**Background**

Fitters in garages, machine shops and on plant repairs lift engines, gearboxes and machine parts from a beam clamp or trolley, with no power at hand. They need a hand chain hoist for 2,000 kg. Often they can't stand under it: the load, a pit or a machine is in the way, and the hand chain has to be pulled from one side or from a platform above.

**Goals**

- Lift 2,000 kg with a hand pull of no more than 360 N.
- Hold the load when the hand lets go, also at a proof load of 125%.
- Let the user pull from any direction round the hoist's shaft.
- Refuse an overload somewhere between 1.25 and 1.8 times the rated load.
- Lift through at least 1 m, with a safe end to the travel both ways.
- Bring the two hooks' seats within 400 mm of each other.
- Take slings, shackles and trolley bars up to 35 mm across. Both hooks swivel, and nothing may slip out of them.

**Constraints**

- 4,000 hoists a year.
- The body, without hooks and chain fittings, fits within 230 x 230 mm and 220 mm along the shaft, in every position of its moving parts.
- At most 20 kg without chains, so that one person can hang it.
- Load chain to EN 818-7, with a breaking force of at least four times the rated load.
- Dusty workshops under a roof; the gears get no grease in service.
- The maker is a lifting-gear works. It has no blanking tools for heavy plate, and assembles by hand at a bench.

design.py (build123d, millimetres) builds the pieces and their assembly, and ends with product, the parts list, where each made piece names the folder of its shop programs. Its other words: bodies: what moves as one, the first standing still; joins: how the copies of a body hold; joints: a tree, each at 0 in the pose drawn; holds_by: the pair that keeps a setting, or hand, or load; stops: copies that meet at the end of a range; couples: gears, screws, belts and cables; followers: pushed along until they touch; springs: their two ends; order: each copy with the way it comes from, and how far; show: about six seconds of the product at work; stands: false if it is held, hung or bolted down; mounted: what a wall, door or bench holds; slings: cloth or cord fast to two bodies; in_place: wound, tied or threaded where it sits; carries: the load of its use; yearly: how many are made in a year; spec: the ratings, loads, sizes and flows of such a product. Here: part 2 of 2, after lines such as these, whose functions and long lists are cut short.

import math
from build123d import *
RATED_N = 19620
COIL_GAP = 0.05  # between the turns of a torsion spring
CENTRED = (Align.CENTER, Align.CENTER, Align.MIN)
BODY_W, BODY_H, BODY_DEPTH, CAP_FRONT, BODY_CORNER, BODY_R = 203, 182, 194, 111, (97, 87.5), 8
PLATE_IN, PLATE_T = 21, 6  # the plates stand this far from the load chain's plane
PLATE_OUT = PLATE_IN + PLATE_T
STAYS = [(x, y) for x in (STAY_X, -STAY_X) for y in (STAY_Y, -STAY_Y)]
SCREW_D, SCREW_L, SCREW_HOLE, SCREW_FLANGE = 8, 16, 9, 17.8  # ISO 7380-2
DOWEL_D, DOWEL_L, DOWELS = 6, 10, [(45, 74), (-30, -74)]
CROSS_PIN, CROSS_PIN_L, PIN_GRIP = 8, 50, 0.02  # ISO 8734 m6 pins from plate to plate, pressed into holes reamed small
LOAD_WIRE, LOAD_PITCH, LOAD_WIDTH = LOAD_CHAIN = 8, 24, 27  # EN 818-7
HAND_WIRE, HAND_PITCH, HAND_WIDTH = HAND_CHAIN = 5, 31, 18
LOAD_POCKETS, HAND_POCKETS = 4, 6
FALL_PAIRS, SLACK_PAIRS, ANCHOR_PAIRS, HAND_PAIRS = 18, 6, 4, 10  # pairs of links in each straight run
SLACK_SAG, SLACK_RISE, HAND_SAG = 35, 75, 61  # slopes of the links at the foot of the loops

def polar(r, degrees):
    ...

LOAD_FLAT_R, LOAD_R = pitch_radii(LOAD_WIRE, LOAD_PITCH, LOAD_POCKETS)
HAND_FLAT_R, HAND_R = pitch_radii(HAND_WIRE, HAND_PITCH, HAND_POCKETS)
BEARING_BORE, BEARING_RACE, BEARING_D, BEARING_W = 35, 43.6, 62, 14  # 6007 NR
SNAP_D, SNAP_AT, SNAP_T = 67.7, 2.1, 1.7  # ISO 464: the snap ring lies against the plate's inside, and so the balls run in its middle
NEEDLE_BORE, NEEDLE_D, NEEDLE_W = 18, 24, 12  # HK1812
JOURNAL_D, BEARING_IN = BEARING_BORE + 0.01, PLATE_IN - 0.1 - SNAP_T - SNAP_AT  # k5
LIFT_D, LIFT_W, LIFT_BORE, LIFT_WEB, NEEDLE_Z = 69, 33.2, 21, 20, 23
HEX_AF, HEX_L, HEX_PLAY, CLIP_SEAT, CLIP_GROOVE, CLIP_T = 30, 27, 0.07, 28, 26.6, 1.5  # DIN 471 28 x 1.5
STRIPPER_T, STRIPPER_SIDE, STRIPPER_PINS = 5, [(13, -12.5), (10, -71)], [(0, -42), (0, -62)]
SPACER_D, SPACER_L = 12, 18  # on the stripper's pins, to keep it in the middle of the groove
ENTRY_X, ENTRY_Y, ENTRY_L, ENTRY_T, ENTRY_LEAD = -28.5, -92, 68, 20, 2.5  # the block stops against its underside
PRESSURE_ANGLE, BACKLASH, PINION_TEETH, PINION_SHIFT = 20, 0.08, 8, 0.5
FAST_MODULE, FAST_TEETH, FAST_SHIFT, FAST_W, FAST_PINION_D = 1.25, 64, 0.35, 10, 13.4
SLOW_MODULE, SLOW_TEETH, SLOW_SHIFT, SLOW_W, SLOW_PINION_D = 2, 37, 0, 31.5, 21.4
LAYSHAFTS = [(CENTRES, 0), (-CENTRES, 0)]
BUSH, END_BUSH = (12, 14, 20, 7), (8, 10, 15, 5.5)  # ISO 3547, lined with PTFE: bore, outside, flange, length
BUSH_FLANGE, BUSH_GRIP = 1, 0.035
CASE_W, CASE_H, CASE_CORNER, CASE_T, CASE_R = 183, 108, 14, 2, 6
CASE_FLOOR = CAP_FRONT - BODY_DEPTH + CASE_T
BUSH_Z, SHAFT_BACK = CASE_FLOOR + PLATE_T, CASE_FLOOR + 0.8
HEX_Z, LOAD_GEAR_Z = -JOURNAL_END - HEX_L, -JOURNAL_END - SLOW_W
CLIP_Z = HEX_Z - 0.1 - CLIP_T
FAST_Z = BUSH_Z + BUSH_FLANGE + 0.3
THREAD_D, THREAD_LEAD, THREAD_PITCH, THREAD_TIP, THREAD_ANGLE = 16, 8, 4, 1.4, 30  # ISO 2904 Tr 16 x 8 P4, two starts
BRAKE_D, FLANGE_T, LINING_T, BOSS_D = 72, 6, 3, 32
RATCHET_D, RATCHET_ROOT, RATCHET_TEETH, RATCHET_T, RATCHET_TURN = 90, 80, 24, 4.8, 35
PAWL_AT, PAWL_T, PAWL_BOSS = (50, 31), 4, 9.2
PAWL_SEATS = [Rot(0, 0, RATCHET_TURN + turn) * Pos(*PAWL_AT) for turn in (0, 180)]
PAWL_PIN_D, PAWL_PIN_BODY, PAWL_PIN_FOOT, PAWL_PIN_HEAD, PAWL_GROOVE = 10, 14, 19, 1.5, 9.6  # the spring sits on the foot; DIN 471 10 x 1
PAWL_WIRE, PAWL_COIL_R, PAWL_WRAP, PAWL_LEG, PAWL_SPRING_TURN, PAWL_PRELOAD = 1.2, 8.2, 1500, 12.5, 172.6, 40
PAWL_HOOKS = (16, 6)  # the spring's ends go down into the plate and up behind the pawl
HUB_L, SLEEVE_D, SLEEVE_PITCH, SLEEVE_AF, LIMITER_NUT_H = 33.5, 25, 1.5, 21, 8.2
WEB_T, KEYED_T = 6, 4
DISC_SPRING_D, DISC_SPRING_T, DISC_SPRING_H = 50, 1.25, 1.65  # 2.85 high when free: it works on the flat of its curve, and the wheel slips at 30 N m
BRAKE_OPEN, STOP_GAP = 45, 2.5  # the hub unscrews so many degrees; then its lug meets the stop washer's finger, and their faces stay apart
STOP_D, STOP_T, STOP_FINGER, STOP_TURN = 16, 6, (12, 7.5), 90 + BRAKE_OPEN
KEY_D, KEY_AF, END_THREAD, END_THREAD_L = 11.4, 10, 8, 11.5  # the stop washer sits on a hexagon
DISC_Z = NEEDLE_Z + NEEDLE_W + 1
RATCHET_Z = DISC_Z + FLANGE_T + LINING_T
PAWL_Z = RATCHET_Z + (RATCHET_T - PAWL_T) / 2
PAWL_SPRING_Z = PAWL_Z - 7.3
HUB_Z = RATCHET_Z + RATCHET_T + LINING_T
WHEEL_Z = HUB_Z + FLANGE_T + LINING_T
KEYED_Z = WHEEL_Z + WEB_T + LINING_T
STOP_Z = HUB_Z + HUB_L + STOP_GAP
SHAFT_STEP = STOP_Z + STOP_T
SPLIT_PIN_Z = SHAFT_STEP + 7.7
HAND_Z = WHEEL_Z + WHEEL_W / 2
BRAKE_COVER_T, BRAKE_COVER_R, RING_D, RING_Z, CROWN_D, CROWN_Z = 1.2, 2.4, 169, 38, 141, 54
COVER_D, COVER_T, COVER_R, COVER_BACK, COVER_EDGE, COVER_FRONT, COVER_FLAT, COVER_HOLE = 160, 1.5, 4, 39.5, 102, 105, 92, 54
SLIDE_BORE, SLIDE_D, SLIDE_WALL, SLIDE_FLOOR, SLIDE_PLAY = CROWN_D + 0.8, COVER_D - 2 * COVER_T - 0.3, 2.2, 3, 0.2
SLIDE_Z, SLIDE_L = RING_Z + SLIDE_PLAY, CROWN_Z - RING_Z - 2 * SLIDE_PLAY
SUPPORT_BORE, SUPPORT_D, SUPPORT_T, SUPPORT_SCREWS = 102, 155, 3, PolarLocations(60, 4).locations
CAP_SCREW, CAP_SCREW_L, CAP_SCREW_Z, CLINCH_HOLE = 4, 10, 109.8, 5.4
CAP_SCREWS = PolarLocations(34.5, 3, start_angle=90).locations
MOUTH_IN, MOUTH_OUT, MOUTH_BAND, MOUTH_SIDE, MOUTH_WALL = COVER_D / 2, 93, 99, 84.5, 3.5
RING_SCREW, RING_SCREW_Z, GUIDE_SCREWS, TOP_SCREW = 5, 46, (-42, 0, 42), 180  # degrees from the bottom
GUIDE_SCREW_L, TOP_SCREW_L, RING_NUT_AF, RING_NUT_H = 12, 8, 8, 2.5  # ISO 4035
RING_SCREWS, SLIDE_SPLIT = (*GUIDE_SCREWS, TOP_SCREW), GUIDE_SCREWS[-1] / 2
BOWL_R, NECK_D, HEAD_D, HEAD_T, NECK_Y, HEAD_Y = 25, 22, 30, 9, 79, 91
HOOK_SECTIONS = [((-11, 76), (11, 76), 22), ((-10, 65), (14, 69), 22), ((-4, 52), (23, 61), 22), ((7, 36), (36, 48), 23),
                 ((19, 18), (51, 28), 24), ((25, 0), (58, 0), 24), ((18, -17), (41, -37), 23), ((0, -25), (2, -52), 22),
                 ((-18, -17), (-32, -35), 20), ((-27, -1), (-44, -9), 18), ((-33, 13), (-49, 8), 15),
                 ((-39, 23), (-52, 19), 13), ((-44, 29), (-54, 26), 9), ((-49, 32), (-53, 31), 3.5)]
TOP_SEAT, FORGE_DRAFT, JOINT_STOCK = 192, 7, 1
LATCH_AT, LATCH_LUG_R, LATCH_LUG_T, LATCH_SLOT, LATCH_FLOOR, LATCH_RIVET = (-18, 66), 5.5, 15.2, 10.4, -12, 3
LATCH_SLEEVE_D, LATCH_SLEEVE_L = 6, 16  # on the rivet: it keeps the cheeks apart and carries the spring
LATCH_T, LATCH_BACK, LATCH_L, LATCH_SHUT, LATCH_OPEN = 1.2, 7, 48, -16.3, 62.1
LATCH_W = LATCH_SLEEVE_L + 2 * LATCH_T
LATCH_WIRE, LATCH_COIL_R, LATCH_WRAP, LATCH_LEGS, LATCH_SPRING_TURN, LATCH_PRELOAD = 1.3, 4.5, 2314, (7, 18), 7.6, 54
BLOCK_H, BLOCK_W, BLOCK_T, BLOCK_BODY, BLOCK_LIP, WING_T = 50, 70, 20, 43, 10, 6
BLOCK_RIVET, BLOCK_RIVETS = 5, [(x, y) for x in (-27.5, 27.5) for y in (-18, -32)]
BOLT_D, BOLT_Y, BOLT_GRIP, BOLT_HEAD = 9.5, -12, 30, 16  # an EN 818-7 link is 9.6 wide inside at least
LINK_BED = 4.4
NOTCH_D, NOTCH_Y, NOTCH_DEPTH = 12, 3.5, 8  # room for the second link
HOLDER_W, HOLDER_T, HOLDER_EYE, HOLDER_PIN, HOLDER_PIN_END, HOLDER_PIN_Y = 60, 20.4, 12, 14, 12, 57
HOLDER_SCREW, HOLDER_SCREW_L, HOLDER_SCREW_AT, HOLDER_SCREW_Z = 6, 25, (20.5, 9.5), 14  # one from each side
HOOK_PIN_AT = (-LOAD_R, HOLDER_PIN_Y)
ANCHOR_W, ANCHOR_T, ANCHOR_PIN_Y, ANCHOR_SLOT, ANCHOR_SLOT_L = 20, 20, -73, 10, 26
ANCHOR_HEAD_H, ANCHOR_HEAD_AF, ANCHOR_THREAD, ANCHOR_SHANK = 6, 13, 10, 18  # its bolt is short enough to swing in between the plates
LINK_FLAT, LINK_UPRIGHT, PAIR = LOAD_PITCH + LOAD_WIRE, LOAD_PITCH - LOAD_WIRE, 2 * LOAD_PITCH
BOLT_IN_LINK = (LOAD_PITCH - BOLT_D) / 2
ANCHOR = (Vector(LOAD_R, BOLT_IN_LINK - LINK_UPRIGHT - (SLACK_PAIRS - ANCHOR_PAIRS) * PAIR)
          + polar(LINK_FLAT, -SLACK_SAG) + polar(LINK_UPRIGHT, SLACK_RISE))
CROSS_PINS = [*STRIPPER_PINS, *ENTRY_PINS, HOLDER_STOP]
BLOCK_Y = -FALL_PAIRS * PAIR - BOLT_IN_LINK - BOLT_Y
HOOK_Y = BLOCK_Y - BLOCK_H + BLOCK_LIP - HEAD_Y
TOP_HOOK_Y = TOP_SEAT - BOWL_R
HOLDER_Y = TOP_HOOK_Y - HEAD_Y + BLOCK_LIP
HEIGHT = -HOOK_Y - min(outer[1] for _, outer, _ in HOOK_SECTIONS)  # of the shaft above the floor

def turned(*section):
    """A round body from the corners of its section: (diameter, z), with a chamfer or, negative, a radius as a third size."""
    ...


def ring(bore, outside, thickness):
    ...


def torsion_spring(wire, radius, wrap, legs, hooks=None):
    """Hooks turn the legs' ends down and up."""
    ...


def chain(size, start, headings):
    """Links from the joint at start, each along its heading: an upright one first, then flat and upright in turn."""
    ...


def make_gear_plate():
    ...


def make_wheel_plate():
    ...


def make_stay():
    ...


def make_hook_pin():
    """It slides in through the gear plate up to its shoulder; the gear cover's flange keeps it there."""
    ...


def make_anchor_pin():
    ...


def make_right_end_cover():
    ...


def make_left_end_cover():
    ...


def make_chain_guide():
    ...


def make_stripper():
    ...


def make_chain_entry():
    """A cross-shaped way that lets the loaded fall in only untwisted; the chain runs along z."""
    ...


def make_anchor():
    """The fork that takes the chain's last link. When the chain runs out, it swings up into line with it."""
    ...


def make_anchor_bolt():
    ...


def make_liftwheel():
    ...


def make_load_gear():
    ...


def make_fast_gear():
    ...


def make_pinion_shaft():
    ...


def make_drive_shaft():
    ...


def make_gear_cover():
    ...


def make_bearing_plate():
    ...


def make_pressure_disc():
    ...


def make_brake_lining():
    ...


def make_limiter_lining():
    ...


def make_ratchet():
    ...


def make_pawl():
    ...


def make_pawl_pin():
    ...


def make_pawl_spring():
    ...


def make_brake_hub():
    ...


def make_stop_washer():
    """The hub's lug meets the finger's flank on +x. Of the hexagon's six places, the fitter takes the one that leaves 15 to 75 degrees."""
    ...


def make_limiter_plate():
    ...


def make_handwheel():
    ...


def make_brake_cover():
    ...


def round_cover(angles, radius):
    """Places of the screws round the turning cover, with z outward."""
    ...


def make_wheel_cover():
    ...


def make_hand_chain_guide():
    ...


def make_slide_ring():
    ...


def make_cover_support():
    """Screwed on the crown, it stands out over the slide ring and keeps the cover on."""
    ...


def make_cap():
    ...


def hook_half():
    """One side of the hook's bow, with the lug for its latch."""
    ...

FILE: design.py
def make_hook():
    neck = HOOK_SECTIONS[0][0][1]
    with BuildPart() as hook:
        add(hook_half())
        mirror(about=Plane.XY)
        add(turned((0, neck - 3), (NECK_D - 3, neck - 3), (NECK_D + 2, neck + 0.5), (NECK_D + 2, NECK_Y), (NECK_D, NECK_Y), (NECK_D, HEAD_Y), (HEAD_D, HEAD_Y),
                   (HEAD_D, HEAD_Y + HEAD_T, 1), (0, HEAD_Y + HEAD_T)), rotation=(-90, 0, 0))
        with Locations((LATCH_FLOOR, LATCH_AT[1])):  # slot for the latch spring
            Box(20, 20, LATCH_SLOT, align=(Align.MAX, Align.CENTER, Align.CENTER), mode=Mode.SUBTRACT)
        with Locations(LATCH_AT):
            Hole(LATCH_SLEEVE_D / 2 + 0.1)
    return hook.part


def latch_cheek():
    with BuildSketch() as side:
        Polygon((-LATCH_BACK, LATCH_LUG_R), (LATCH_LUG_R, LATCH_LUG_R), (LATCH_LUG_R, -8), (-2, -LATCH_L), (-LATCH_BACK, -LATCH_L), align=None)
        fillet(side.vertices().group_by(Axis.X)[-1], 5)
        Circle(LATCH_RIVET / 2 + 0.1, mode=Mode.SUBTRACT)
    return side.sketch


def make_latch():
    with BuildPart() as latch:
        extrude(latch_cheek(), amount=LATCH_W / 2, both=True)
        fillet(latch.faces().sort_by(Axis.X)[0].edges().filter_by(Axis.Y), 2 * LATCH_T)
        with BuildSketch(Plane.XZ), Locations((LATCH_T - LATCH_BACK, 0)):
            RectangleRounded(20, LATCH_W - 2 * LATCH_T, LATCH_T, align=(Align.MIN, Align.CENTER))
        extrude(amount=LATCH_L, both=True, mode=Mode.SUBTRACT)
    return latch.part


def make_latch_spring():
    return torsion_spring(LATCH_WIRE, LATCH_COIL_R, LATCH_WRAP, LATCH_LEGS)


def head_seat():
    """The room in which a hook's neck and head swivel; its mouth is at the origin."""
    neck, head, floor = NECK_D + 1, HEAD_D + 1, BLOCK_LIP + HEAD_T + 1
    return turned((0, -1), (neck, -1), (neck, BLOCK_LIP), (head, BLOCK_LIP), (head, floor), (0, floor)).rotate(Axis.X, -90)


def block_forging():
    """One half of the bottom block as forged; its joint face is z = 0, its top y = 0."""
    wing, body = BLOCK_W / 2, BLOCK_BODY / 2
    with BuildPart() as half:
        with BuildSketch(Plane.XY.offset(-JOINT_STOCK)) as flat:
            right = [(body, -BLOCK_H), (wing, 10 - BLOCK_H), (wing, -10), (body, 0)]
            Polygon(*right, *[(-x, y) for x, y in reversed(right)], align=None)
            fillet(flat.vertices(), 6)
        extrude(amount=BLOCK_T + JOINT_STOCK, taper=FORGE_DRAFT - 2)
        with BuildSketch(Plane.XZ) as section:
            right = [(wing + 1, -JOINT_STOCK), (wing + 1, WING_T), (body - 0.5, WING_T), (body - 2, BLOCK_T)]
            Polygon(*right, *[(-x, z) for x, z in reversed(right)], align=None)
            fillet(section.vertices().group_by(Axis.Y)[-1], 12)
            fillet(section.vertices().group_by(Axis.Y)[1].sort_by(Axis.X)[1:3], 2)
        extrude(amount=BLOCK_H, mode=Mode.INTERSECT)
    return half.part


def make_block_half():
    with BuildPart() as half:
        add(block_forging())
        split(bisect_by=Plane.XY)
        with Locations((0, -BLOCK_H)):
            add(head_seat(), mode=Mode.SUBTRACT)
        with BuildSketch(), Locations((0, BOLT_Y + BOLT_IN_LINK)):  # bed of the chain's last link
            SlotOverall(LOAD_PITCH + 2 * LOAD_WIRE + 2, LOAD_WIDTH + 2, rotation=90)
        extrude(amount=LINK_BED, mode=Mode.SUBTRACT)
        with Locations((0, NOTCH_Y)):
            Cylinder(NOTCH_D / 2, NOTCH_DEPTH, align=CENTRED, mode=Mode.SUBTRACT)
        with Locations((0, BOLT_Y, BLOCK_T)):
            CounterBoreHole(BOLT_D / 2 + 0.05, BOLT_HEAD / 2 + 1, BLOCK_T - BOLT_GRIP / 2)
        with Locations(BLOCK_RIVETS):
            Hole(BLOCK_RIVET / 2 + 0.1)
    return half.part


def holder_forging():
    """One half of the top hook's holder as forged; its joint face is z = 0, the hook leaves it at y = 0."""
    with BuildPart() as half:
        with BuildSketch(Plane.XY.offset(-JOINT_STOCK)) as flat:
            side, eye = HOLDER_W / 2, HOLDER_Y - HOLDER_PIN_Y + HOLDER_EYE
            right = [(side, 0), (side, eye - 22), (7, eye)]
            Polygon(*right, *[(-x, y) for x, y in reversed(right)], align=None)
            fillet(flat.vertices(), 6)
        extrude(amount=HOLDER_T + JOINT_STOCK, taper=FORGE_DRAFT - 2)
        fillet(half.faces().sort_by(Axis.Z)[-1].edges(), 3)
    return half.part


def make_holder_half():
    with BuildPart() as half:
        add(holder_forging())
        split(bisect_by=Plane.XY)
        add(head_seat(), mode=Mode.SUBTRACT)
        with Locations((0, HOLDER_Y - HOLDER_PIN_Y)):
            Hole(HOLDER_PIN / 2 + 0.05)
        x, y = HOLDER_SCREW_AT
        with Locations((x, y, HOLDER_T)):
            CounterBoreHole(HOLDER_SCREW / 2 + 0.3, 5.5, HOLDER_T - HOLDER_SCREW_Z)
        with Locations((-x, y)):
            Hole(HOLDER_SCREW / 2)
    return half.part


# Bought parts

def make_load_chain():
    turn = 180 / LOAD_POCKETS
    headings = [90] * (2 * FALL_PAIRS + 1) + [turn, 0, -turn] + [-90] * (2 * SLACK_PAIRS + 1) + [-SLACK_SAG, SLACK_RISE] + [90] * 2 * ANCHOR_PAIRS
    return chain(LOAD_CHAIN, (-LOAD_R, -FALL_PAIRS * PAIR - LINK_UPRIGHT / 2), headings)


def make_hand_chain():
    flat, upright = HAND_PITCH + HAND_WIRE, HAND_PITCH - HAND_WIRE
    foot = math.degrees(math.acos((HAND_R - flat / 2 - polar(flat, HAND_SAG).X) / upright))
    over = [90 - 180 * count / HAND_POCKETS for count in range(HAND_POCKETS + 1)]
    under = [HAND_SAG - 180, foot - 180, 180, 180 - foot, 180 - HAND_SAG]
    return chain(HAND_CHAIN, (-HAND_R, -upright / 2), over + [-90] * 2 * HAND_PAIRS + under + [90] * 2 * HAND_PAIRS)


def bush(bore, outside, flange, length):
    end, seat = BUSH_FLANGE - length, outside + BUSH_GRIP
    return turned((bore, end), (seat, end, 0.4), (seat, 0), (flange, 0), (flange, BUSH_FLANGE), (bore, BUSH_FLANGE, 0.5))


def make_outer_ring():
    bore = BEARING_RACE + 0.6
    return turned((bore, 0), (BEARING_D, 0), (BEARING_D, SNAP_AT), (SNAP_D, SNAP_AT), (SNAP_D, SNAP_AT + SNAP_T), (BEARING_D, SNAP_AT + SNAP_T),
                  (BEARING_D, BEARING_W, 1), (bore, BEARING_W))


def dowel(d, length):
    return turned((0, 0), (d + 0.01, 0, d / 10), (d + 0.01, length, d / 10), (0, length))  # m6


def rivet(d, grip):
    with BuildPart() as part:
        with BuildSketch(Plane.XZ):
            with BuildLine():
                Polyline((0, 0.6 * d), (0, -grip - 0.6 * d))
                TangentArc((0, 0.6 * d), (0.875 * d, 0), tangent=(1, 0))
                TangentArc((0, -grip - 0.6 * d), (0.875 * d, -grip), tangent=(1, 0))
                Polyline((0.875 * d, 0), (d / 2, 0), (d / 2, -grip), (0.875 * d, -grip))
            make_face()
        revolve(axis=Axis.Z)
    return part.part


def socket_screw(key, top, *section):
    with BuildPart() as screw:
        add(turned(*section))
        with BuildSketch(Plane.XY.offset(top)):
            RegularPolygon(key / 2, 6, major_radius=False)
        extrude(amount=-0.6 * key, mode=Mode.SUBTRACT)
    return screw.part


def make_cover_screw():
    return socket_screw(5, 4.4, (0, -SCREW_L), (SCREW_D, -SCREW_L, 0.6), (SCREW_D, 0), (SCREW_FLANGE, 0), (SCREW_FLANGE, 1.5, -0.6), (13.2, 1.5),
                        (10.4, 3.3), (6.4, 4.4), (0, 4.4))


def ring_screw(length):
    return socket_screw(3, 2.75, (0, -length), (RING_SCREW, -length, 0.6), (RING_SCREW, 0), (9.5, 0), (9.5, 0.4), (8.6, 1.1), (6.6, 2.1), (3.8, 2.75), (0, 2.75))


def make_holder_screw():
    return socket_screw(5, 6, (0, -HOLDER_SCREW_L), (HOLDER_SCREW, -HOLDER_SCREW_L, 0.6), (HOLDER_SCREW, 0), (10, 0), (10, 6, 0.5), (0, 6))


def make_cap_screw():
    return socket_screw(2.5, 0, (0, -CAP_SCREW_L), (CAP_SCREW, -CAP_SCREW_L, 0.4), (CAP_SCREW, -2.48), (8.96, 0), (0, 0))


def make_chain_bolt():
    end = -BOLT_GRIP - 13
    return socket_screw(5, 7, (0, end), (SCREW_D, end, 0.6), (SCREW_D, -BOLT_GRIP), (BOLT_D, -BOLT_GRIP), (BOLT_D, 0), (BOLT_HEAD, 0), (BOLT_HEAD, 7, 0.8), (0, 7))


def hexagon_nut(height, *crown):
    with BuildPart() as nut:
        with BuildSketch():
            RegularPolygon(6.5, 6, major_radius=False)
        extrude(amount=height)
        add(turned((0, height), *crown))
        Hole(SCREW_D / 2)
    return nut.part


def make_ring_nut():
    with BuildPart() as nut:
        with BuildSketch():
            RegularPolygon(RING_NUT_AF / 2, 6, major_radius=False, rotation=30)
        extrude(amount=RING_NUT_H)
        Hole(RING_SCREW / 2)
    return nut.part


def make_clinch_nut():
    return turned((CAP_SCREW, -0.9), (CLINCH_HOLE, -0.9), (CLINCH_HOLE, 0), (7.9, 0), (7.9, 2), (CAP_SCREW, 2))


def make_lock_nut():
    return hexagon_nut(6.8, (12.2, 6.8), (12.2, 9.2, 0.9), (0, 9.2))


def make_castle_nut():
    with BuildPart() as nut:
        add(hexagon_nut(6.5, (12, 6.5), (12, 9.5), (0, 9.5)))
        with Locations((0, 0, 6.5)), PolarLocations(0, 3):
            Box(16, 2.5, 3, align=CENTRED, mode=Mode.SUBTRACT)
    return nut.part


def make_slotted_nut():
    with BuildPart() as nut:
        add(turned((SLEEVE_D, 0), (38, 0, 1.5), (38, LIMITER_NUT_H, 0.5), (SLEEVE_D, LIMITER_NUT_H)))
        with PolarLocations(19, 4):
            Box(4, 5, LIMITER_NUT_H, align=CENTRED, mode=Mode.SUBTRACT)
    return nut.part


def make_disc_spring():
    return turned((DISC_SPRING_D, 0), (DISC_SPRING_D, DISC_SPRING_T), (SLEEVE_D + 0.4, DISC_SPRING_H), (SLEEVE_D + 0.4, DISC_SPRING_H - DISC_SPRING_T))


def make_split_pin():
    with BuildPart() as pin:
        with Locations((-0.2, 0)):
            Cylinder(0.88, 13.6, rotation=(0, 90, 0))
        with Locations((-7.9, 0)):
            Torus(1.3, 0.8)
        with BuildSketch(Plane.XZ.rotated((0, 0, -45))), Locations((6.5, 0)):  # the legs, bent round the nut's crown
            Rectangle(0.8, 1.8)
        revolve(axis=Axis.Z, revolution_arc=90)
    return pin.part


def circlip(groove, thickness, width, gap):
    with BuildPart() as clip:
        with BuildSketch():
            Circle(groove / 2 + width)
            with Locations([(way * (gap / 2 + width / 2), -groove / 2 - 0.6 * width) for way in (1, -1)]):
                Circle(0.7 * width)
                Circle(0.3 * width, mode=Mode.SUBTRACT)
            Circle(groove / 2, mode=Mode.SUBTRACT)
            Rectangle(gap, groove, align=(Align.CENTER, Align.MAX), mode=Mode.SUBTRACT)
        extrude(amount=thickness)
    return clip.part


HOIST = Location((0, 0, HEIGHT), (90, 0, 0))
OVER = Rot(0, 180, 0)


def at(x=0, y=0, z=0, turn=0):
    return HOIST * Pos(x, y, z) * Rot(0, 0, turn)


HOOKS = [at(-LOAD_R, TOP_HOOK_Y) * Rot(180, 0, 0), at(-LOAD_R, HOOK_Y)]
PIVOTS = [hook * Pos(*LATCH_AT) for hook in HOOKS]
BEARINGS = [at(z=-BEARING_IN) * OVER, at(z=BEARING_IN)]
BLOCK = at(-LOAD_R, BLOCK_Y)
HOLDERS = [at(-LOAD_R, HOLDER_Y, turn=180) * Rot(0, turn, 0) for turn in (0, 180)]

if __name__ == "__main__":
    stay, cover_screw, lay_bush, hook, latch = make_stay(), make_cover_screw(), bush(*BUSH), make_hook(), make_latch()
    inner_ring, outer_ring = ring(BEARING_BORE, BEARING_RACE, BEARING_W), make_outer_ring()
    pinion_shaft, fast_gear, pawl, pawl_spring = make_pinion_shaft(), make_fast_gear(), make_pawl(), make_pawl_spring()
    block_half, holder_half, lock_nut, latch_spring = make_block_half(), make_holder_half(), make_lock_nut(), make_latch_spring()
    cap_screw, clinch_nut, spacer = make_cap_screw(), make_clinch_nut(), ring(CROSS_PIN + 0.2, SPACER_D, SPACER_L)
    nut_seat = SLIDE_D / 2 - SLIDE_WALL - 0.22
    timing = list(zip(LAYSHAFTS, (0, 180 / PINION_TEETH)))
    assembly = Compound(children=[
        at(z=-PLATE_OUT) * make_gear_plate(),  # Gear plate-1
        at(z=PLATE_IN) * make_wheel_plate(),  # Wheel plate-1
        *[at(*place) * stay for place in STAYS],  # Stay
        at() * make_right_end_cover(),  # Right end cover-1
        at() * make_left_end_cover(),  # Left end cover-1
        at() * make_chain_guide(),  # Chain guide-1
        at() * make_stripper(),  # Stripper-1
        *[at(*place, z) * spacer for z in (-PLATE_IN, PLATE_IN - SPACER_L) for place in STRIPPER_PINS],  # Stripper spacer
        at(ENTRY_X, ENTRY_Y) * Rot(-90, 0, 0) * make_chain_entry(),  # Chain entry-1
        *[at(*place, -CROSS_PIN_L / 2) * dowel(CROSS_PIN, CROSS_PIN_L) for place in CROSS_PINS],  # Cross pin
        at(*ANCHOR) * make_anchor(),  # Slack end anchor-1
        at(ANCHOR.X, ANCHOR_PIN_Y) * make_anchor_pin(),  # Anchor pin-1
        at(ANCHOR.X, ANCHOR.Y, ANCHOR_T / 2) * make_anchor_bolt(),  # Anchor bolt-1
        at(ANCHOR.X, ANCHOR.Y, -ANCHOR_T / 2) * OVER * lock_nut,  # Lock nut-1
        at(z=-PLATE_OUT) * OVER * make_gear_cover(),  # Gear cover-1
        at(z=CASE_FLOOR) * make_bearing_plate(),  # Bearing plate-1
        *[at(*place, -PLATE_IN - DOWEL_L) * dowel(DOWEL_D, DOWEL_L) for place in DOWELS],  # Cover dowel
        at() * make_brake_cover(),  # Brake cover-1
        *[at(*place, PLATE_OUT + BRAKE_COVER_T) * cover_screw for place in STAYS],  # Cover screw
        *[at(*place, -PLATE_OUT - CASE_T) * OVER * cover_screw for place in STAYS],  # Cover screw
        *[place * outer_ring for place in BEARINGS],  # Bearing outer ring
        *[place * inner_ring for place in BEARINGS],  # Bearing inner ring
        *[at(*place, -PLATE_OUT) * OVER * lay_bush for place in LAYSHAFTS],  # Pinion bush
        *[at(*place, BUSH_Z) * lay_bush for place in LAYSHAFTS],  # Pinion bush
        at(z=BUSH_Z) * bush(*END_BUSH),  # Shaft bush-1
        at(turn=180 / LOAD_POCKETS) * make_liftwheel(),  # Liftwheel-1
        at(z=NEEDLE_Z) * ring(NEEDLE_D - 2, NEEDLE_D, NEEDLE_W),  # Needle bearing cup-1
        at(z=NEEDLE_Z + 1) * ring(NEEDLE_BORE, NEEDLE_D - 2.06, NEEDLE_W - 2),  # Needle bearing needles-1
        at(z=LOAD_GEAR_Z, turn=180) * make_load_gear(),  # Load gear-1
        at(z=CLIP_Z + 0.05) * circlip(CLIP_GROOVE, CLIP_T, 3.2, 4.2),  # Gear circlip-1
        *[at(*place, turn=turn) * pinion_shaft for place, turn in timing],  # Pinion shaft
        *[at(*place, FAST_Z, turn + 180 / FAST_TEETH) * fast_gear for place, turn in timing],  # Fast gear
        at() * make_drive_shaft(),  # Drive shaft-1
        at(z=DISC_Z) * make_pressure_disc(),  # Pressure disc-1
        *[at(z=z) * make_brake_lining() for z in (RATCHET_Z - LINING_T, RATCHET_Z + RATCHET_T)],  # Brake lining
        at(z=RATCHET_Z, turn=RATCHET_TURN) * make_ratchet(),  # Ratchet-1
        *[at(z=PLATE_OUT) * seat * make_pawl_pin() for seat in PAWL_SEATS],  # Pawl pin
        *[at(z=PAWL_Z) * seat * pawl for seat in PAWL_SEATS],  # Pawl
        *[at(z=PAWL_SPRING_Z) * seat * Rot(0, 0, PAWL_SPRING_TURN) * pawl_spring for seat in PAWL_SEATS],  # Pawl spring
        *[at(z=PAWL_Z + PAWL_T + 0.25) * seat * circlip(PAWL_GROOVE, 1, 1.8, 2.4) for seat in PAWL_SEATS],  # Pawl circlip
        at(z=HUB_Z) * make_brake_hub(),  # Brake hub-1
        *[at(z=z) * make_limiter_lining() for z in (WHEEL_Z - LINING_T, WHEEL_Z + WEB_T)],  # Limiter lining
        at(z=WHEEL_Z) * make_handwheel(),  # Handwheel-1
        at(z=KEYED_Z) * make_limiter_plate(),  # Limiter plate-1
        at(z=KEYED_Z + KEYED_T) * make_disc_spring(),  # Disc spring-1
        at(z=KEYED_Z + KEYED_T + DISC_SPRING_H) * make_slotted_nut(),  # Limiter nut-1
        at(z=STOP_Z, turn=STOP_TURN) * make_stop_washer(),  # Stop washer-1
        at(z=SHAFT_STEP) * make_castle_nut(),  # Castle nut-1
        at(z=SPLIT_PIN_Z) * make_split_pin(),  # Split pin-1
        at() * make_wheel_cover(),  # Handwheel cover-1
        at() * make_hand_chain_guide(),  # Hand chain guide-1
        at(z=SLIDE_Z) * make_slide_ring(),  # Slide ring-1
        *[at() * place * make_ring_nut() for place in round_cover(RING_SCREWS, nut_seat - RING_NUT_H)],  # Ring nut
        *[at() * place * ring_screw(GUIDE_SCREW_L) for place in round_cover(GUIDE_SCREWS, MOUTH_IN + MOUTH_WALL)],  # Guide screw
        *[at() * place * ring_screw(TOP_SCREW_L) for place in round_cover([TOP_SCREW], COVER_D / 2)],  # Ring screw
        at(z=CROWN_Z) * make_cover_support(),  # Cover support-1
        at(z=COVER_FRONT) * make_cap(),  # Cap-1
        *[at(z=CAP_SCREW_Z) * place * cap_screw for place in CAP_SCREWS],  # Cap screw
        *[at(z=CROWN_Z + SUPPORT_T) * place * cap_screw for place in SUPPORT_SCREWS],  # Support screw
        *[at(z=COVER_FRONT - COVER_T) * place * OVER * clinch_nut for place in CAP_SCREWS],  # Clinch nut
        *[at(z=CROWN_Z - BRAKE_COVER_T) * place * OVER * clinch_nut for place in SUPPORT_SCREWS],  # Clinch nut
        at(z=HAND_Z) * make_hand_chain(),  # Hand chain-1
        at() * make_load_chain(),  # Load chain-1
        at(*HOOK_PIN_AT) * make_hook_pin(),  # Hook pin-1
        *[place * holder_half for place in HOLDERS],  # Holder half
        *[place * Pos(*HOLDER_SCREW_AT, HOLDER_SCREW_Z) * make_holder_screw() for place in HOLDERS],  # Holder screw
        *[place * hook for place in HOOKS],  # Hook
        *[pivot * Rot(0, 0, LATCH_SHUT) * latch for pivot in PIVOTS],  # Latch
        *[pivot * Pos(0, 0, -LATCH_WRAP / 720 * (LATCH_WIRE + COIL_GAP)) * Rot(0, 0, LATCH_SPRING_TURN) * latch_spring for pivot in PIVOTS],  # Latch spring
        *[pivot * Pos(0, 0, LATCH_W / 2) * rivet(LATCH_RIVET, LATCH_W) for pivot in PIVOTS],  # Latch rivet
        *[pivot * Pos(0, 0, -LATCH_SLEEVE_L / 2) * ring(LATCH_RIVET + 0.2, LATCH_SLEEVE_D, LATCH_SLEEVE_L) for pivot in PIVOTS],  # Latch sleeve
        *[BLOCK * Rot(0, turn, 0) * block_half for turn in (0, 180)],  # Block half
        *[BLOCK * Pos(*place, WING_T) * rivet(BLOCK_RIVET, 2 * WING_T) for place in BLOCK_RIVETS],  # Block rivet
        BLOCK * Pos(0, BOLT_Y, BOLT_GRIP / 2) * make_chain_bolt(),  # Chain bolt-1
        BLOCK * Pos(0, BOLT_Y, -BOLT_GRIP / 2) * OVER * lock_nut,  # Lock nut-2
    ])

FRONT, BACK, UP, DOWN, LEFT = [0, -1, 0], [0, 1, 0], [0, 0, 1], [0, 0, -1], [-1, 0, 0]
RATIO = FAST_TEETH / PINION_TEETH * SLOW_TEETH / PINION_TEETH
CHAIN_PER_DEGREE = LOAD_POCKETS * PAIR / 360
RISE, DROP = ENTRY_Y - BLOCK_Y, 490  # until the block meets the chain entry; until the slack end is taut
HOLDER_SWING = (-21, 2)  # until the hook meets the end cover; until the holder meets its stop pin
ANCHOR_SWING = (-16, 167)  # from the end cover to the chain guide; the taut chain holds it 8 short of the guide
TURN_PER_MM = RATIO / CHAIN_PER_DEGREE
SHOW_TURN = 360 * 40


def spot(place):
    return list(place.position)


def made(name, material, finish, **more):
    return {name: {"folder": name.lower().replace(" ", "_"), "material": material, "finish": finish, **more}}


def bought(name, what, material=None, finish=None, **more):
    looks = {"material": material, "finish": finish}
    return {name: {"bought": what, **{key: value for key, value in looks.items() if value}, **more}}


def thread(male, d, pitch, start, end):
    return {"male": male, "d": d, "pitch": pitch, "from": [0, 0, start], "to": [0, 0, end]}


def copies(name, *numbers):
    return [f"{name}-{number}" for number in numbers]


def hinge(name, on, moves, place, axis=FRONT, **more):
    return {"name": name, "type": "hinge", "on": on, "moves": moves, "at": spot(place), "axis": axis, **more}


def put(names, way, travel=60, **more):
    return {"put": [names] if isinstance(names, str) else names, "from": way, "travel": travel, **more}


def latched_hook(number, up):
    return [{"put": [f"Hook-{number}"]}, put(f"Latch spring-{number}", LEFT, 30), put(f"Latch sleeve-{number}", FRONT, 30),
            put(f"Latch-{number}", [-0.35, 0, 0.94 * up], 70), put(f"Latch rivet-{number}", FRONT, 30)]


def spring_tip(place, radius, wrap, length, rise):
    return spot(place * Rot(0, 0, wrap) * Pos(radius, length, rise))


CASE_STEEL, TOUGH_STEEL, PLATE_STEEL = "case-hardening steel 16MnCr5", "alloy steel 42CrMo4", "structural steel S355"
BALL_BEARING = "ball bearing 6007-2RS NR C3 with snap ring"
BUSH_STRIP = "mild steel strip with sintered bronze and PTFE lining"
SILVER, BLACK, DARK = "#d2d0d0 paint", "#1c1c1c paint", "blackened steel"
PAWL_SPRINGS = [at(z=PAWL_SPRING_Z) * seat * Rot(0, 0, PAWL_SPRING_TURN) for seat in PAWL_SEATS]
LATCH_SPRINGS = [pivot * Rot(0, 0, LATCH_SPRING_TURN) for pivot in PIVOTS]

product = {
    "name": "Hand chain hoist, 2 t",
    "yearly": 4000,
    "pieces": {
        **made("Gear plate", PLATE_STEEL, SILVER),
        **made("Wheel plate", PLATE_STEEL, SILVER),
        **made("Stay", "steel C45", "zinc steel"),
        **made("Right end cover", "PP", "#1e1e1e plastic"),
        **made("Left end cover", "PP", "#1e1e1e plastic"),
        **made("Chain guide", "mild steel S235", "zinc steel"),
        **made("Stripper", PLATE_STEEL, DARK),
        **made("Chain entry", TOUGH_STEEL, DARK),
        **made("Slack end anchor", TOUGH_STEEL, "#2e2622 paint"),
        **made("Anchor bolt", TOUGH_STEEL, DARK, threads=[thread(True, SCREW_D, 1.25, -ANCHOR_T, -ANCHOR_T - ANCHOR_THREAD)]),
        **made("Gear cover", "steel DC01", "#b4b4b4 paint"),
        **made("Bearing plate", PLATE_STEEL, "#b4b4b4 paint"),
        **made("Brake cover", "steel DC01", SILVER),
        **made("Liftwheel", CASE_STEEL, "steel"),
        **made("Load gear", CASE_STEEL, "steel"),
        **made("Pinion shaft", CASE_STEEL, "steel"),
        **made("Fast gear", CASE_STEEL, "steel"),
        **made("Drive shaft", CASE_STEEL, "steel"),
        **made("Pressure disc", "steel C45", "steel"),
        **made("Brake lining", "bakelite", "#5a4632 plastic"),  # both linings are a resin-bonded friction compound, friction 0.35 dry
        **made("Limiter lining", "bakelite", "#5a4632 plastic"),
        **made("Ratchet", TOUGH_STEEL, DARK),
        **made("Pawl", CASE_STEEL, DARK),
        **made("Pawl pin", "cold-heading steel C10C", "zinc steel", set=True),
        **made("Pawl spring", "spring steel", "steel"),
        **made("Brake hub", "steel C45", "steel"),
        **made("Handwheel", "cast iron", DARK),
        **made("Limiter plate", PLATE_STEEL, DARK),
        **made("Stop washer", TOUGH_STEEL, DARK),
        **made("Slide ring", "acetal (POM)", "#1e1e1e plastic"),
        **made("Handwheel cover", "steel DC01", "#f75e14 paint"),
        **made("Hand chain guide", "PA6-GF30", "#424242 plastic"),
        **made("Cover support", "mild steel S235", "zinc steel"),
        **made("Cap", "PA6-GF30", "#121212 plastic"),
        **made("Hook pin", TOUGH_STEEL, DARK),
        **made("Anchor pin", TOUGH_STEEL, DARK),
        **made("Holder half", TOUGH_STEEL, BLACK),
        **made("Block half", TOUGH_STEEL, BLACK),
        **made("Hook", TOUGH_STEEL, BLACK),
        **made("Latch", "steel DC01", DARK),

        **made("Latch spring", "spring steel", "steel"),
        **bought("Load chain", "load chain EN 818-7 grade T 8 x 24, 63 links", "alloy steel", "#a9bccd zinc steel", grams=2130),
        # The hand chain is ordered calibrated to the handwheel's pockets.
        **bought("Hand chain", "endless hand chain 5 x 31, 52 links with joining link", "mild steel", "#a9bccd zinc steel", grams=700),
        **bought("Bearing outer ring", BALL_BEARING, "bearing steel 100Cr6", "bright steel", grams=100),
        **bought("Bearing inner ring", BALL_BEARING, "bearing steel 100Cr6", "bright steel", grams=60),
        **bought("Needle bearing cup", "needle roller bearing 18 x 24 x 12", "case-hardened sheet steel", "bright steel", grams=7),
        **bought("Needle bearing needles", "needle roller bearing 18 x 24 x 12", "bearing steel 100Cr6", "bright steel", grams=6),
        **bought("Pinion bush", "flanged composite bush 12 x 14 x 7, flange 20", BUSH_STRIP, "tin-plated steel", grams=3.4),
        **bought("Shaft bush", "flanged composite bush 8 x 10 x 5.5, flange 15", BUSH_STRIP, "tin-plated steel", grams=1.8),
        **bought("Gear circlip", "shaft circlip DIN 471 28 x 1.5, groove 26.6 x 1.6", "spring steel", DARK, grams=3, flexible=True),
        **bought("Pawl circlip", "shaft circlip DIN 471 10 x 1, groove 9.6 x 1.1", "spring steel", DARK, grams=0.4, flexible=True),
        **bought("Disc spring", "disc spring DIN 2093 C, 50 x 25.4 x 1.25, 1550 N", "spring steel 51CrV4", DARK, grams=14),
        **bought("Limiter nut", "all-metal self-locking slotted nut M25x1.5", "steel", "zinc steel", grams=35,
                 threads=[thread(False, SLEEVE_D, SLEEVE_PITCH, 0, LIMITER_NUT_H)]),
        **bought("Castle nut", "castle nut DIN 935 M8", "steel", "zinc steel", grams=6, threads=[thread(False, END_THREAD, 1.25, 0, 6.5)]),
        **bought("Split pin", "opened split pin ISO1234 2 x 18", "mild steel", "zinc steel", grams=0.5, flexible=True),
        **bought("Chain bolt", "fitted chain bolt, shank 9.5 x 30, M8, class 12.9, zinc flake", "alloy steel", "zinc steel", grams=34,
                 threads=[thread(True, SCREW_D, 1.25, -BOLT_GRIP, -BOLT_GRIP - 13)]),
        **bought("Lock nut", "ISO7040 M8", finish=DARK),
        **bought("Cover screw", f"flanged button head screw ISO 7380-2, M{SCREW_D} x {SCREW_L}, with thread lock", "alloy steel", "zinc steel", grams=11,
                 threads=[thread(True, SCREW_D, 1.25, 0, -SCREW_L)]),
        **bought("Holder screw", f"ISO4762 M{HOLDER_SCREW}x{HOLDER_SCREW_L} with thread lock", finish=DARK),
        **bought("Guide screw", f"ISO7380 M{RING_SCREW}x{GUIDE_SCREW_L} with thread lock", finish=DARK),
        **bought("Ring screw", f"ISO7380 M{RING_SCREW}x{TOP_SCREW_L} with thread lock", finish=DARK),
        **bought("Ring nut", f"ISO4035 M{RING_SCREW}", finish="zinc steel"),
        **bought("Clinch nut", f"CLINCH M{CAP_SCREW}", finish="zinc steel"),
        **bought("Support screw", f"ISO10642 M{CAP_SCREW}x{CAP_SCREW_L} with thread lock", finish=DARK),
        **bought("Cap screw", f"ISO10642 M{CAP_SCREW}x{CAP_SCREW_L} with thread lock", finish=DARK),
        **bought("Cover dowel", f"ISO2338 {DOWEL_D}x{DOWEL_L}"),
        **bought("Cross pin", f"hardened dowel pin ISO 8734, {CROSS_PIN} m6 x {CROSS_PIN_L}", "bearing steel 100Cr6", "bright steel", grams=20),
        **bought("Stripper spacer", f"steel round spacer M{CROSS_PIN} x {SPACER_L}, plain, outside {SPACER_D}", "steel", "zinc steel", grams=8.5),
        **bought("Latch sleeve", f"steel round spacer M{LATCH_RIVET} x {LATCH_SLEEVE_L}, plain, outside {LATCH_SLEEVE_D}", "steel", "zinc steel", grams=2.5),
        **bought("Latch rivet", f"RIVET {LATCH_RIVET}x{LATCH_W:g}", finish=DARK),
        **bought("Block rivet", f"RIVET {BLOCK_RIVET}x{2 * WING_T}", finish=DARK),
    },
    # The linings lie loose between their faces, the needles roll, and both chains run over their wheels link by link
    "bodies": {
        "frame": [],
        "shaft": ["Drive shaft-1", "Needle bearing needles-1", "Pressure disc-1", "Stop washer-1", "Castle nut-1", "Split pin-1"],
        "ratchet": ["Ratchet-1", *copies("Brake lining", 1, 2)],
        "hub": ["Brake hub-1", *copies("Limiter lining", 1, 2), "Limiter plate-1", "Disc spring-1", "Limiter nut-1"],
        "handwheel": ["Handwheel-1"],
        "cover": ["Handwheel cover-1", "Hand chain guide-1", "Slide ring-1", *copies("Ring nut", 1, 2, 3, 4), *copies("Guide screw", 1, 2, 3), "Ring screw-1",
                  "Cap-1", *copies("Cap screw", 1, 2, 3), *copies("Clinch nut", 1, 2, 3), "Hand chain-1"],
        "liftwheel": ["Liftwheel-1", *copies("Bearing inner ring", 1, 2), "Needle bearing cup-1", "Load gear-1", "Gear circlip-1"],
        "holder": [*copies("Holder half", 1, 2), *copies("Holder screw", 1, 2)],
        "anchor": ["Slack end anchor-1", "Anchor pin-1", "Anchor bolt-1", "Lock nut-1", "Load chain-1"],
        "block": [*copies("Block half", 1, 2), *copies("Block rivet", 1, 2, 3, 4), "Chain bolt-1", "Lock nut-2"],
        **{f"cluster {n}": [f"Pinion shaft-{n}", f"Fast gear-{n}"] for n in (1, 2)},
        **{f"pawl {n}": [f"Pawl-{n}"] for n in (1, 2)},
        **{f"hook {n}": [f"Hook-{n}", f"Latch spring-{n}"] for n in (1, 2)},
        **{f"latch {n}": [f"Latch-{n}", f"Latch rivet-{n}", f"Latch sleeve-{n}"] for n in (1, 2)},
    },
    "joins": [
        ["Bearing outer ring-1", "Gear plate-1", "press"], ["Bearing outer ring-2", "Wheel plate-1", "press"],
        ["Needle bearing cup-1", "Liftwheel-1", "press"], ["Shaft bush-1", "Bearing plate-1", "press"],
        ["Bearing plate-1", "Gear cover-1", "weld"],  # MAG, stitched along both long edges
        *[[f"Clinch nut-{n}", "Handwheel cover-1" if n <= 3 else "Brake cover-1", "press"] for n in range(1, 8)],
        ["Anchor pin-1", "Slack end anchor-1", "press"], *[[pin, "Gear plate-1", "press"] for pin in copies("Cross pin", 1, 2, 3, 4, 5)],
        *[join for n in (1, 2) for join in (
            [f"Bearing inner ring-{n}", "Liftwheel-1", "press"], [f"Cover dowel-{n}", "Gear plate-1", "press"],
            [f"Pinion bush-{n}", "Gear plate-1", "press"], [f"Pinion bush-{n + 2}", "Bearing plate-1", "press"],
            [f"Pawl pin-{n}", "Wheel plate-1", "stake"])],
    ],
    "joints": [
        hinge("drive", "frame", "shaft", at(z=HAND_Z), BACK, range=[-DROP * TURN_PER_MM, RISE * TURN_PER_MM], holds_by=["Pawl-1", "Ratchet-1"]),
        hinge("slip", "shaft", "ratchet", at(z=RATCHET_Z), BACK, holds_by=["Brake lining-1", "Pressure disc-1"]),
        {"name": "brake", "type": "screw", "on": "shaft", "moves": "hub", "at": spot(at(z=HUB_Z)), "axis": FRONT, "pitch": THREAD_LEAD,
         "range": [0, BRAKE_OPEN], "holds_by": "load"},
        hinge("limiter", "hub", "handwheel", at(z=WHEEL_Z), BACK, holds_by=["Limiter lining-2", "Handwheel-1"]),
        hinge("cover", "frame", "cover", at(z=RING_SCREW_Z), holds_by="hand"),
        hinge("liftwheel", "frame", "liftwheel", at(), BACK),
        {"name": "fall", "type": "cord", "on": "frame", "moves": "block", "at": spot(at(-LOAD_R)), "axis": DOWN, "range": [-RISE, DROP]},
        *[hinge(f"cluster {n}", "frame", f"cluster {n}", at(*place, -PLATE_OUT), BACK) for n, place in enumerate(LAYSHAFTS, 1)],
        *[hinge(f"pawl {n}", "frame", f"pawl {n}", at(z=PAWL_Z) * seat, range=[-1, 12]) for n, seat in enumerate(PAWL_SEATS, 1)],
        hinge("hook pin", "frame", "holder", at(*HOOK_PIN_AT), range=HOLDER_SWING, holds_by="load"),
        hinge("anchor", "frame", "anchor", at(ANCHOR.X, ANCHOR_PIN_Y), BACK, range=ANCHOR_SWING, holds_by="load"),
        hinge("top swivel", "holder", "hook 1", at(-LOAD_R, HOLDER_Y), UP),
        hinge("bottom swivel", "block", "hook 2", BLOCK, UP),
        hinge("latch 1", "hook 1", "latch 1", PIVOTS[0], BACK, range=[0, LATCH_OPEN]),
        hinge("latch 2", "hook 2", "latch 2", PIVOTS[1], FRONT, range=[0, LATCH_OPEN]),
    ],
    "stops": [
        {"joint": "fall", "at": -RISE, "between": ["Block half-1", "Chain entry-1"]},
        {"joint": "hook pin", "at": HOLDER_SWING[1], "between": ["Holder half-1", "Cross pin-5"]},
        {"joint": "brake", "at": 0, "between": ["Brake hub-1", "Brake lining-2"]},
        {"joint": "brake", "at": BRAKE_OPEN, "between": ["Brake hub-1", "Stop washer-1"]},
        *[{"joint": f"latch {n}", "at": angle, "between": [f"Latch-{n}", f"Hook-{n}"]} for n in (1, 2) for angle in (0, LATCH_OPEN)],
    ],
    "couples": [
        *[{"follows": f"cluster {n}", "drive": "drive", "ratio": -PINION_TEETH / FAST_TEETH, "between": [f"Fast gear-{n}", "Drive shaft-1"]} for n in (1, 2)],
        {"follows": "liftwheel", "drive": "cluster 1", "ratio": -PINION_TEETH / SLOW_TEETH, "between": ["Load gear-1", "Pinion shaft-1"]},
        {"follows": "fall", "drive": "liftwheel", "ratio": -CHAIN_PER_DEGREE, "drum": "Liftwheel-1"},
    ],
    "followers": [{"joint": f"pawl {n}", "between": [f"Pawl-{n}", "Ratchet-1"], "toward": -1} for n in (1, 2)],
    "slings": [["Load chain-1", "anchor", "block"]],
    "springs": [
        *[{"copy": f"Pawl spring-{n}", "from": ["frame", spring_tip(place, PAWL_COIL_R, 0, -PAWL_LEG, -PAWL_HOOKS[0])],
           "to": [f"pawl {n}", spring_tip(place, PAWL_COIL_R, PAWL_WRAP, PAWL_LEG, PAWL_Z + PAWL_T / 2 - PAWL_SPRING_Z)]} for n, place in enumerate(PAWL_SPRINGS, 1)],
        *[{"copy": f"Latch spring-{n}", "from": [f"hook {n}", spring_tip(place, LATCH_COIL_R, 0, -LATCH_LEGS[0], -2)],
           "to": [f"latch {n}", spring_tip(place, LATCH_COIL_R, LATCH_WRAP, LATCH_LEGS[1], 2)]} for n, place in enumerate(LATCH_SPRINGS, 1)],
    ],
    "order": [
        {"put": ["Gear plate-1"]},
        put(["Bearing outer ring-1", "Bearing inner ring-1"], FRONT),
        put([*copies("Pinion bush", 1, 2), *copies("Cover dowel", 1, 2)], BACK),
        put(copies("Stay", 1, 2, 3, 4), FRONT),
        put(copies("Cross pin", 1, 2, 3, 4, 5), FRONT, 70),
        put(copies("Stripper spacer", 1, 2), FRONT, 70),
        {"group": "liftwheel", "steps": [{"put": ["Liftwheel-1"]}, put(["Needle bearing cup-1", "Needle bearing needles-1"], FRONT), put("Stripper-1", DOWN, 100)]},
        put("@liftwheel", FRONT, 110),
        put([*copies("Stripper spacer", 3, 4), "Chain guide-1"], FRONT, 70),
        put("Chain entry-1", FRONT, 70),
        {"group": "slack end", "steps": [{"put": ["Slack end anchor-1"]}, put("Anchor pin-1", FRONT)]},
        put("@slack end", FRONT, 70),
        {"group": "top hook", "steps": [*latched_hook(1, -1), put("Holder half-1", FRONT), put("Holder half-2", BACK),
                                        put("Holder screw-1", FRONT), put("Holder screw-2", BACK)]},
        put("@top hook", FRONT, 70),
        put(["Right end cover-1", "Left end cover-1"], FRONT, 70),
        {"group": "wheel side", "steps": [{"put": ["Wheel plate-1"]}, put(copies("Pawl pin", 1, 2), FRONT), put(["Bearing outer ring-2", "Bearing inner ring-2"], BACK)]},
        put("@wheel side", FRONT),
        put("Drive shaft-1", BACK, 180),
        put("Load gear-1", BACK),
        put("Gear circlip-1", BACK),
        put(copies("Pinion shaft", 1, 2), BACK, 70),
        put(copies("Fast gear", 1, 2), BACK),
        put("Hook pin-1", BACK, 70),
        {"group": "gear case", "steps": [{"put": ["Gear cover-1"]}, put("Bearing plate-1", FRONT, 70), put([*copies("Pinion bush", 3, 4), "Shaft bush-1"], FRONT, 70)]},
        put("@gear case", BACK, 70),
        put(copies("Cover screw", 5, 6, 7, 8), BACK, 80),
        put("Pressure disc-1", FRONT, 72, lead=THREAD_LEAD, at=spot(at())),
        {"group": "brake case", "steps": [{"put": ["Brake cover-1"]}, put(copies("Clinch nut", 4, 5, 6, 7), BACK), put("Slide ring-1", FRONT),
                                          put(copies("Ring nut", 1, 2, 3, 4), FRONT), put("Cover support-1", FRONT), put(copies("Support screw", 1, 2, 3, 4), FRONT)]},
        *[put(name, FRONT, 80) for name in ("Brake lining-1", "Ratchet-1", "Brake lining-2", copies("Pawl spring", 1, 2), copies("Pawl", 1, 2),
                                            copies("Pawl circlip", 1, 2), "@brake case", copies("Cover screw", 1, 2, 3, 4))],
        put("Brake hub-1", FRONT, 56, lead=THREAD_LEAD, at=spot(at())),
        *[put(name, FRONT, 80) for name in ("Limiter lining-1", "Handwheel-1", "Limiter lining-2", "Limiter plate-1", "Disc spring-1", "Limiter nut-1",
                                            "Stop washer-1", "Castle nut-1")],
        put("Split pin-1", LEFT, 20),
        {"group": "turning cover", "steps": [{"put": ["Handwheel cover-1"]}, put(copies("Clinch nut", 1, 2, 3), BACK, 70)]},
        put("@turning cover", FRONT, 80),
        put("Hand chain guide-1", DOWN, 100),
        *[put(name, [polar(1, angle).Y, 0, -polar(1, angle).X], 30) for name, angle in zip([*copies("Guide screw", 1, 2, 3), "Ring screw-1"], RING_SCREWS)],
        put("Cap-1", FRONT),
        put(copies("Cap screw", 1, 2, 3), FRONT),
        {"put": ["Hand chain-1"], "in_place": "threaded"},
        {"put": ["Load chain-1"], "in_place": "threaded"},
        put("Anchor bolt-1", FRONT, 40),
        put("Lock nut-1", BACK, 30),
        {"group": "bottom hook", "steps": [*latched_hook(2, 1), put("Block half-1", FRONT), put("Block half-2", BACK), put(copies("Block rivet", 1, 2, 3, 4), FRONT)]},
        put("@bottom hook", DOWN, 40),
        put("Chain bolt-1", FRONT, 50),
        put("Lock nut-2", BACK, 30),
    ],
    "show": [
        {"move": {"latch 2": LATCH_OPEN}, "seconds": 0.5},
        {"move": {"latch 2": 0}, "seconds": 0.3},
        {"move": {"drive": SHOW_TURN}, "seconds": 2.5, "steady": True},
        {"move": {"cover": 60}, "seconds": 1},
        {"move": {"cover": 0}, "seconds": 0.7},
        {"move": {"drive": 0, "slip": SHOW_TURN}, "seconds": 1.5, "steady": True},  # lowering: the ratchet stands and the linings slip
    ],
    "carries": [{"on": ["Hook-2"], "newtons": RATED_N}],
    "stands": False,
    "mounted": ["Hook-1"],
    "spec": {
        # The arm pulls the hand chain, which turns the drive through handwheel, limiter and brake
        "work": [{"drive": "drive", "by": "arm", "out": "fall", "travel": RISE + DROP, "newtons": RATED_N}],
        "loads": [{"on": "Hook-2", "newtons": RATED_N, "way": DOWN, "at": spot(HOOKS[1] * Pos(0, -BOWL_R))}],
        "size": [BODY_W, BODY_DEPTH, None],
        # Each plate seats the middle 6 of its bearing's 14, beside the snap ring
        "mates": [["Hook-1", "hook bowl 50"], ["Hook-2", "hook bowl 50"], ["Liftwheel-1", "shaft seat 6007"],
                  ["Gear plate-1", "housing seat 6007", spot(at(z=-PLATE_OUT)), BACK], ["Wheel plate-1", "housing seat 6007", spot(at(z=PLATE_OUT)), FRONT]],
    },
}
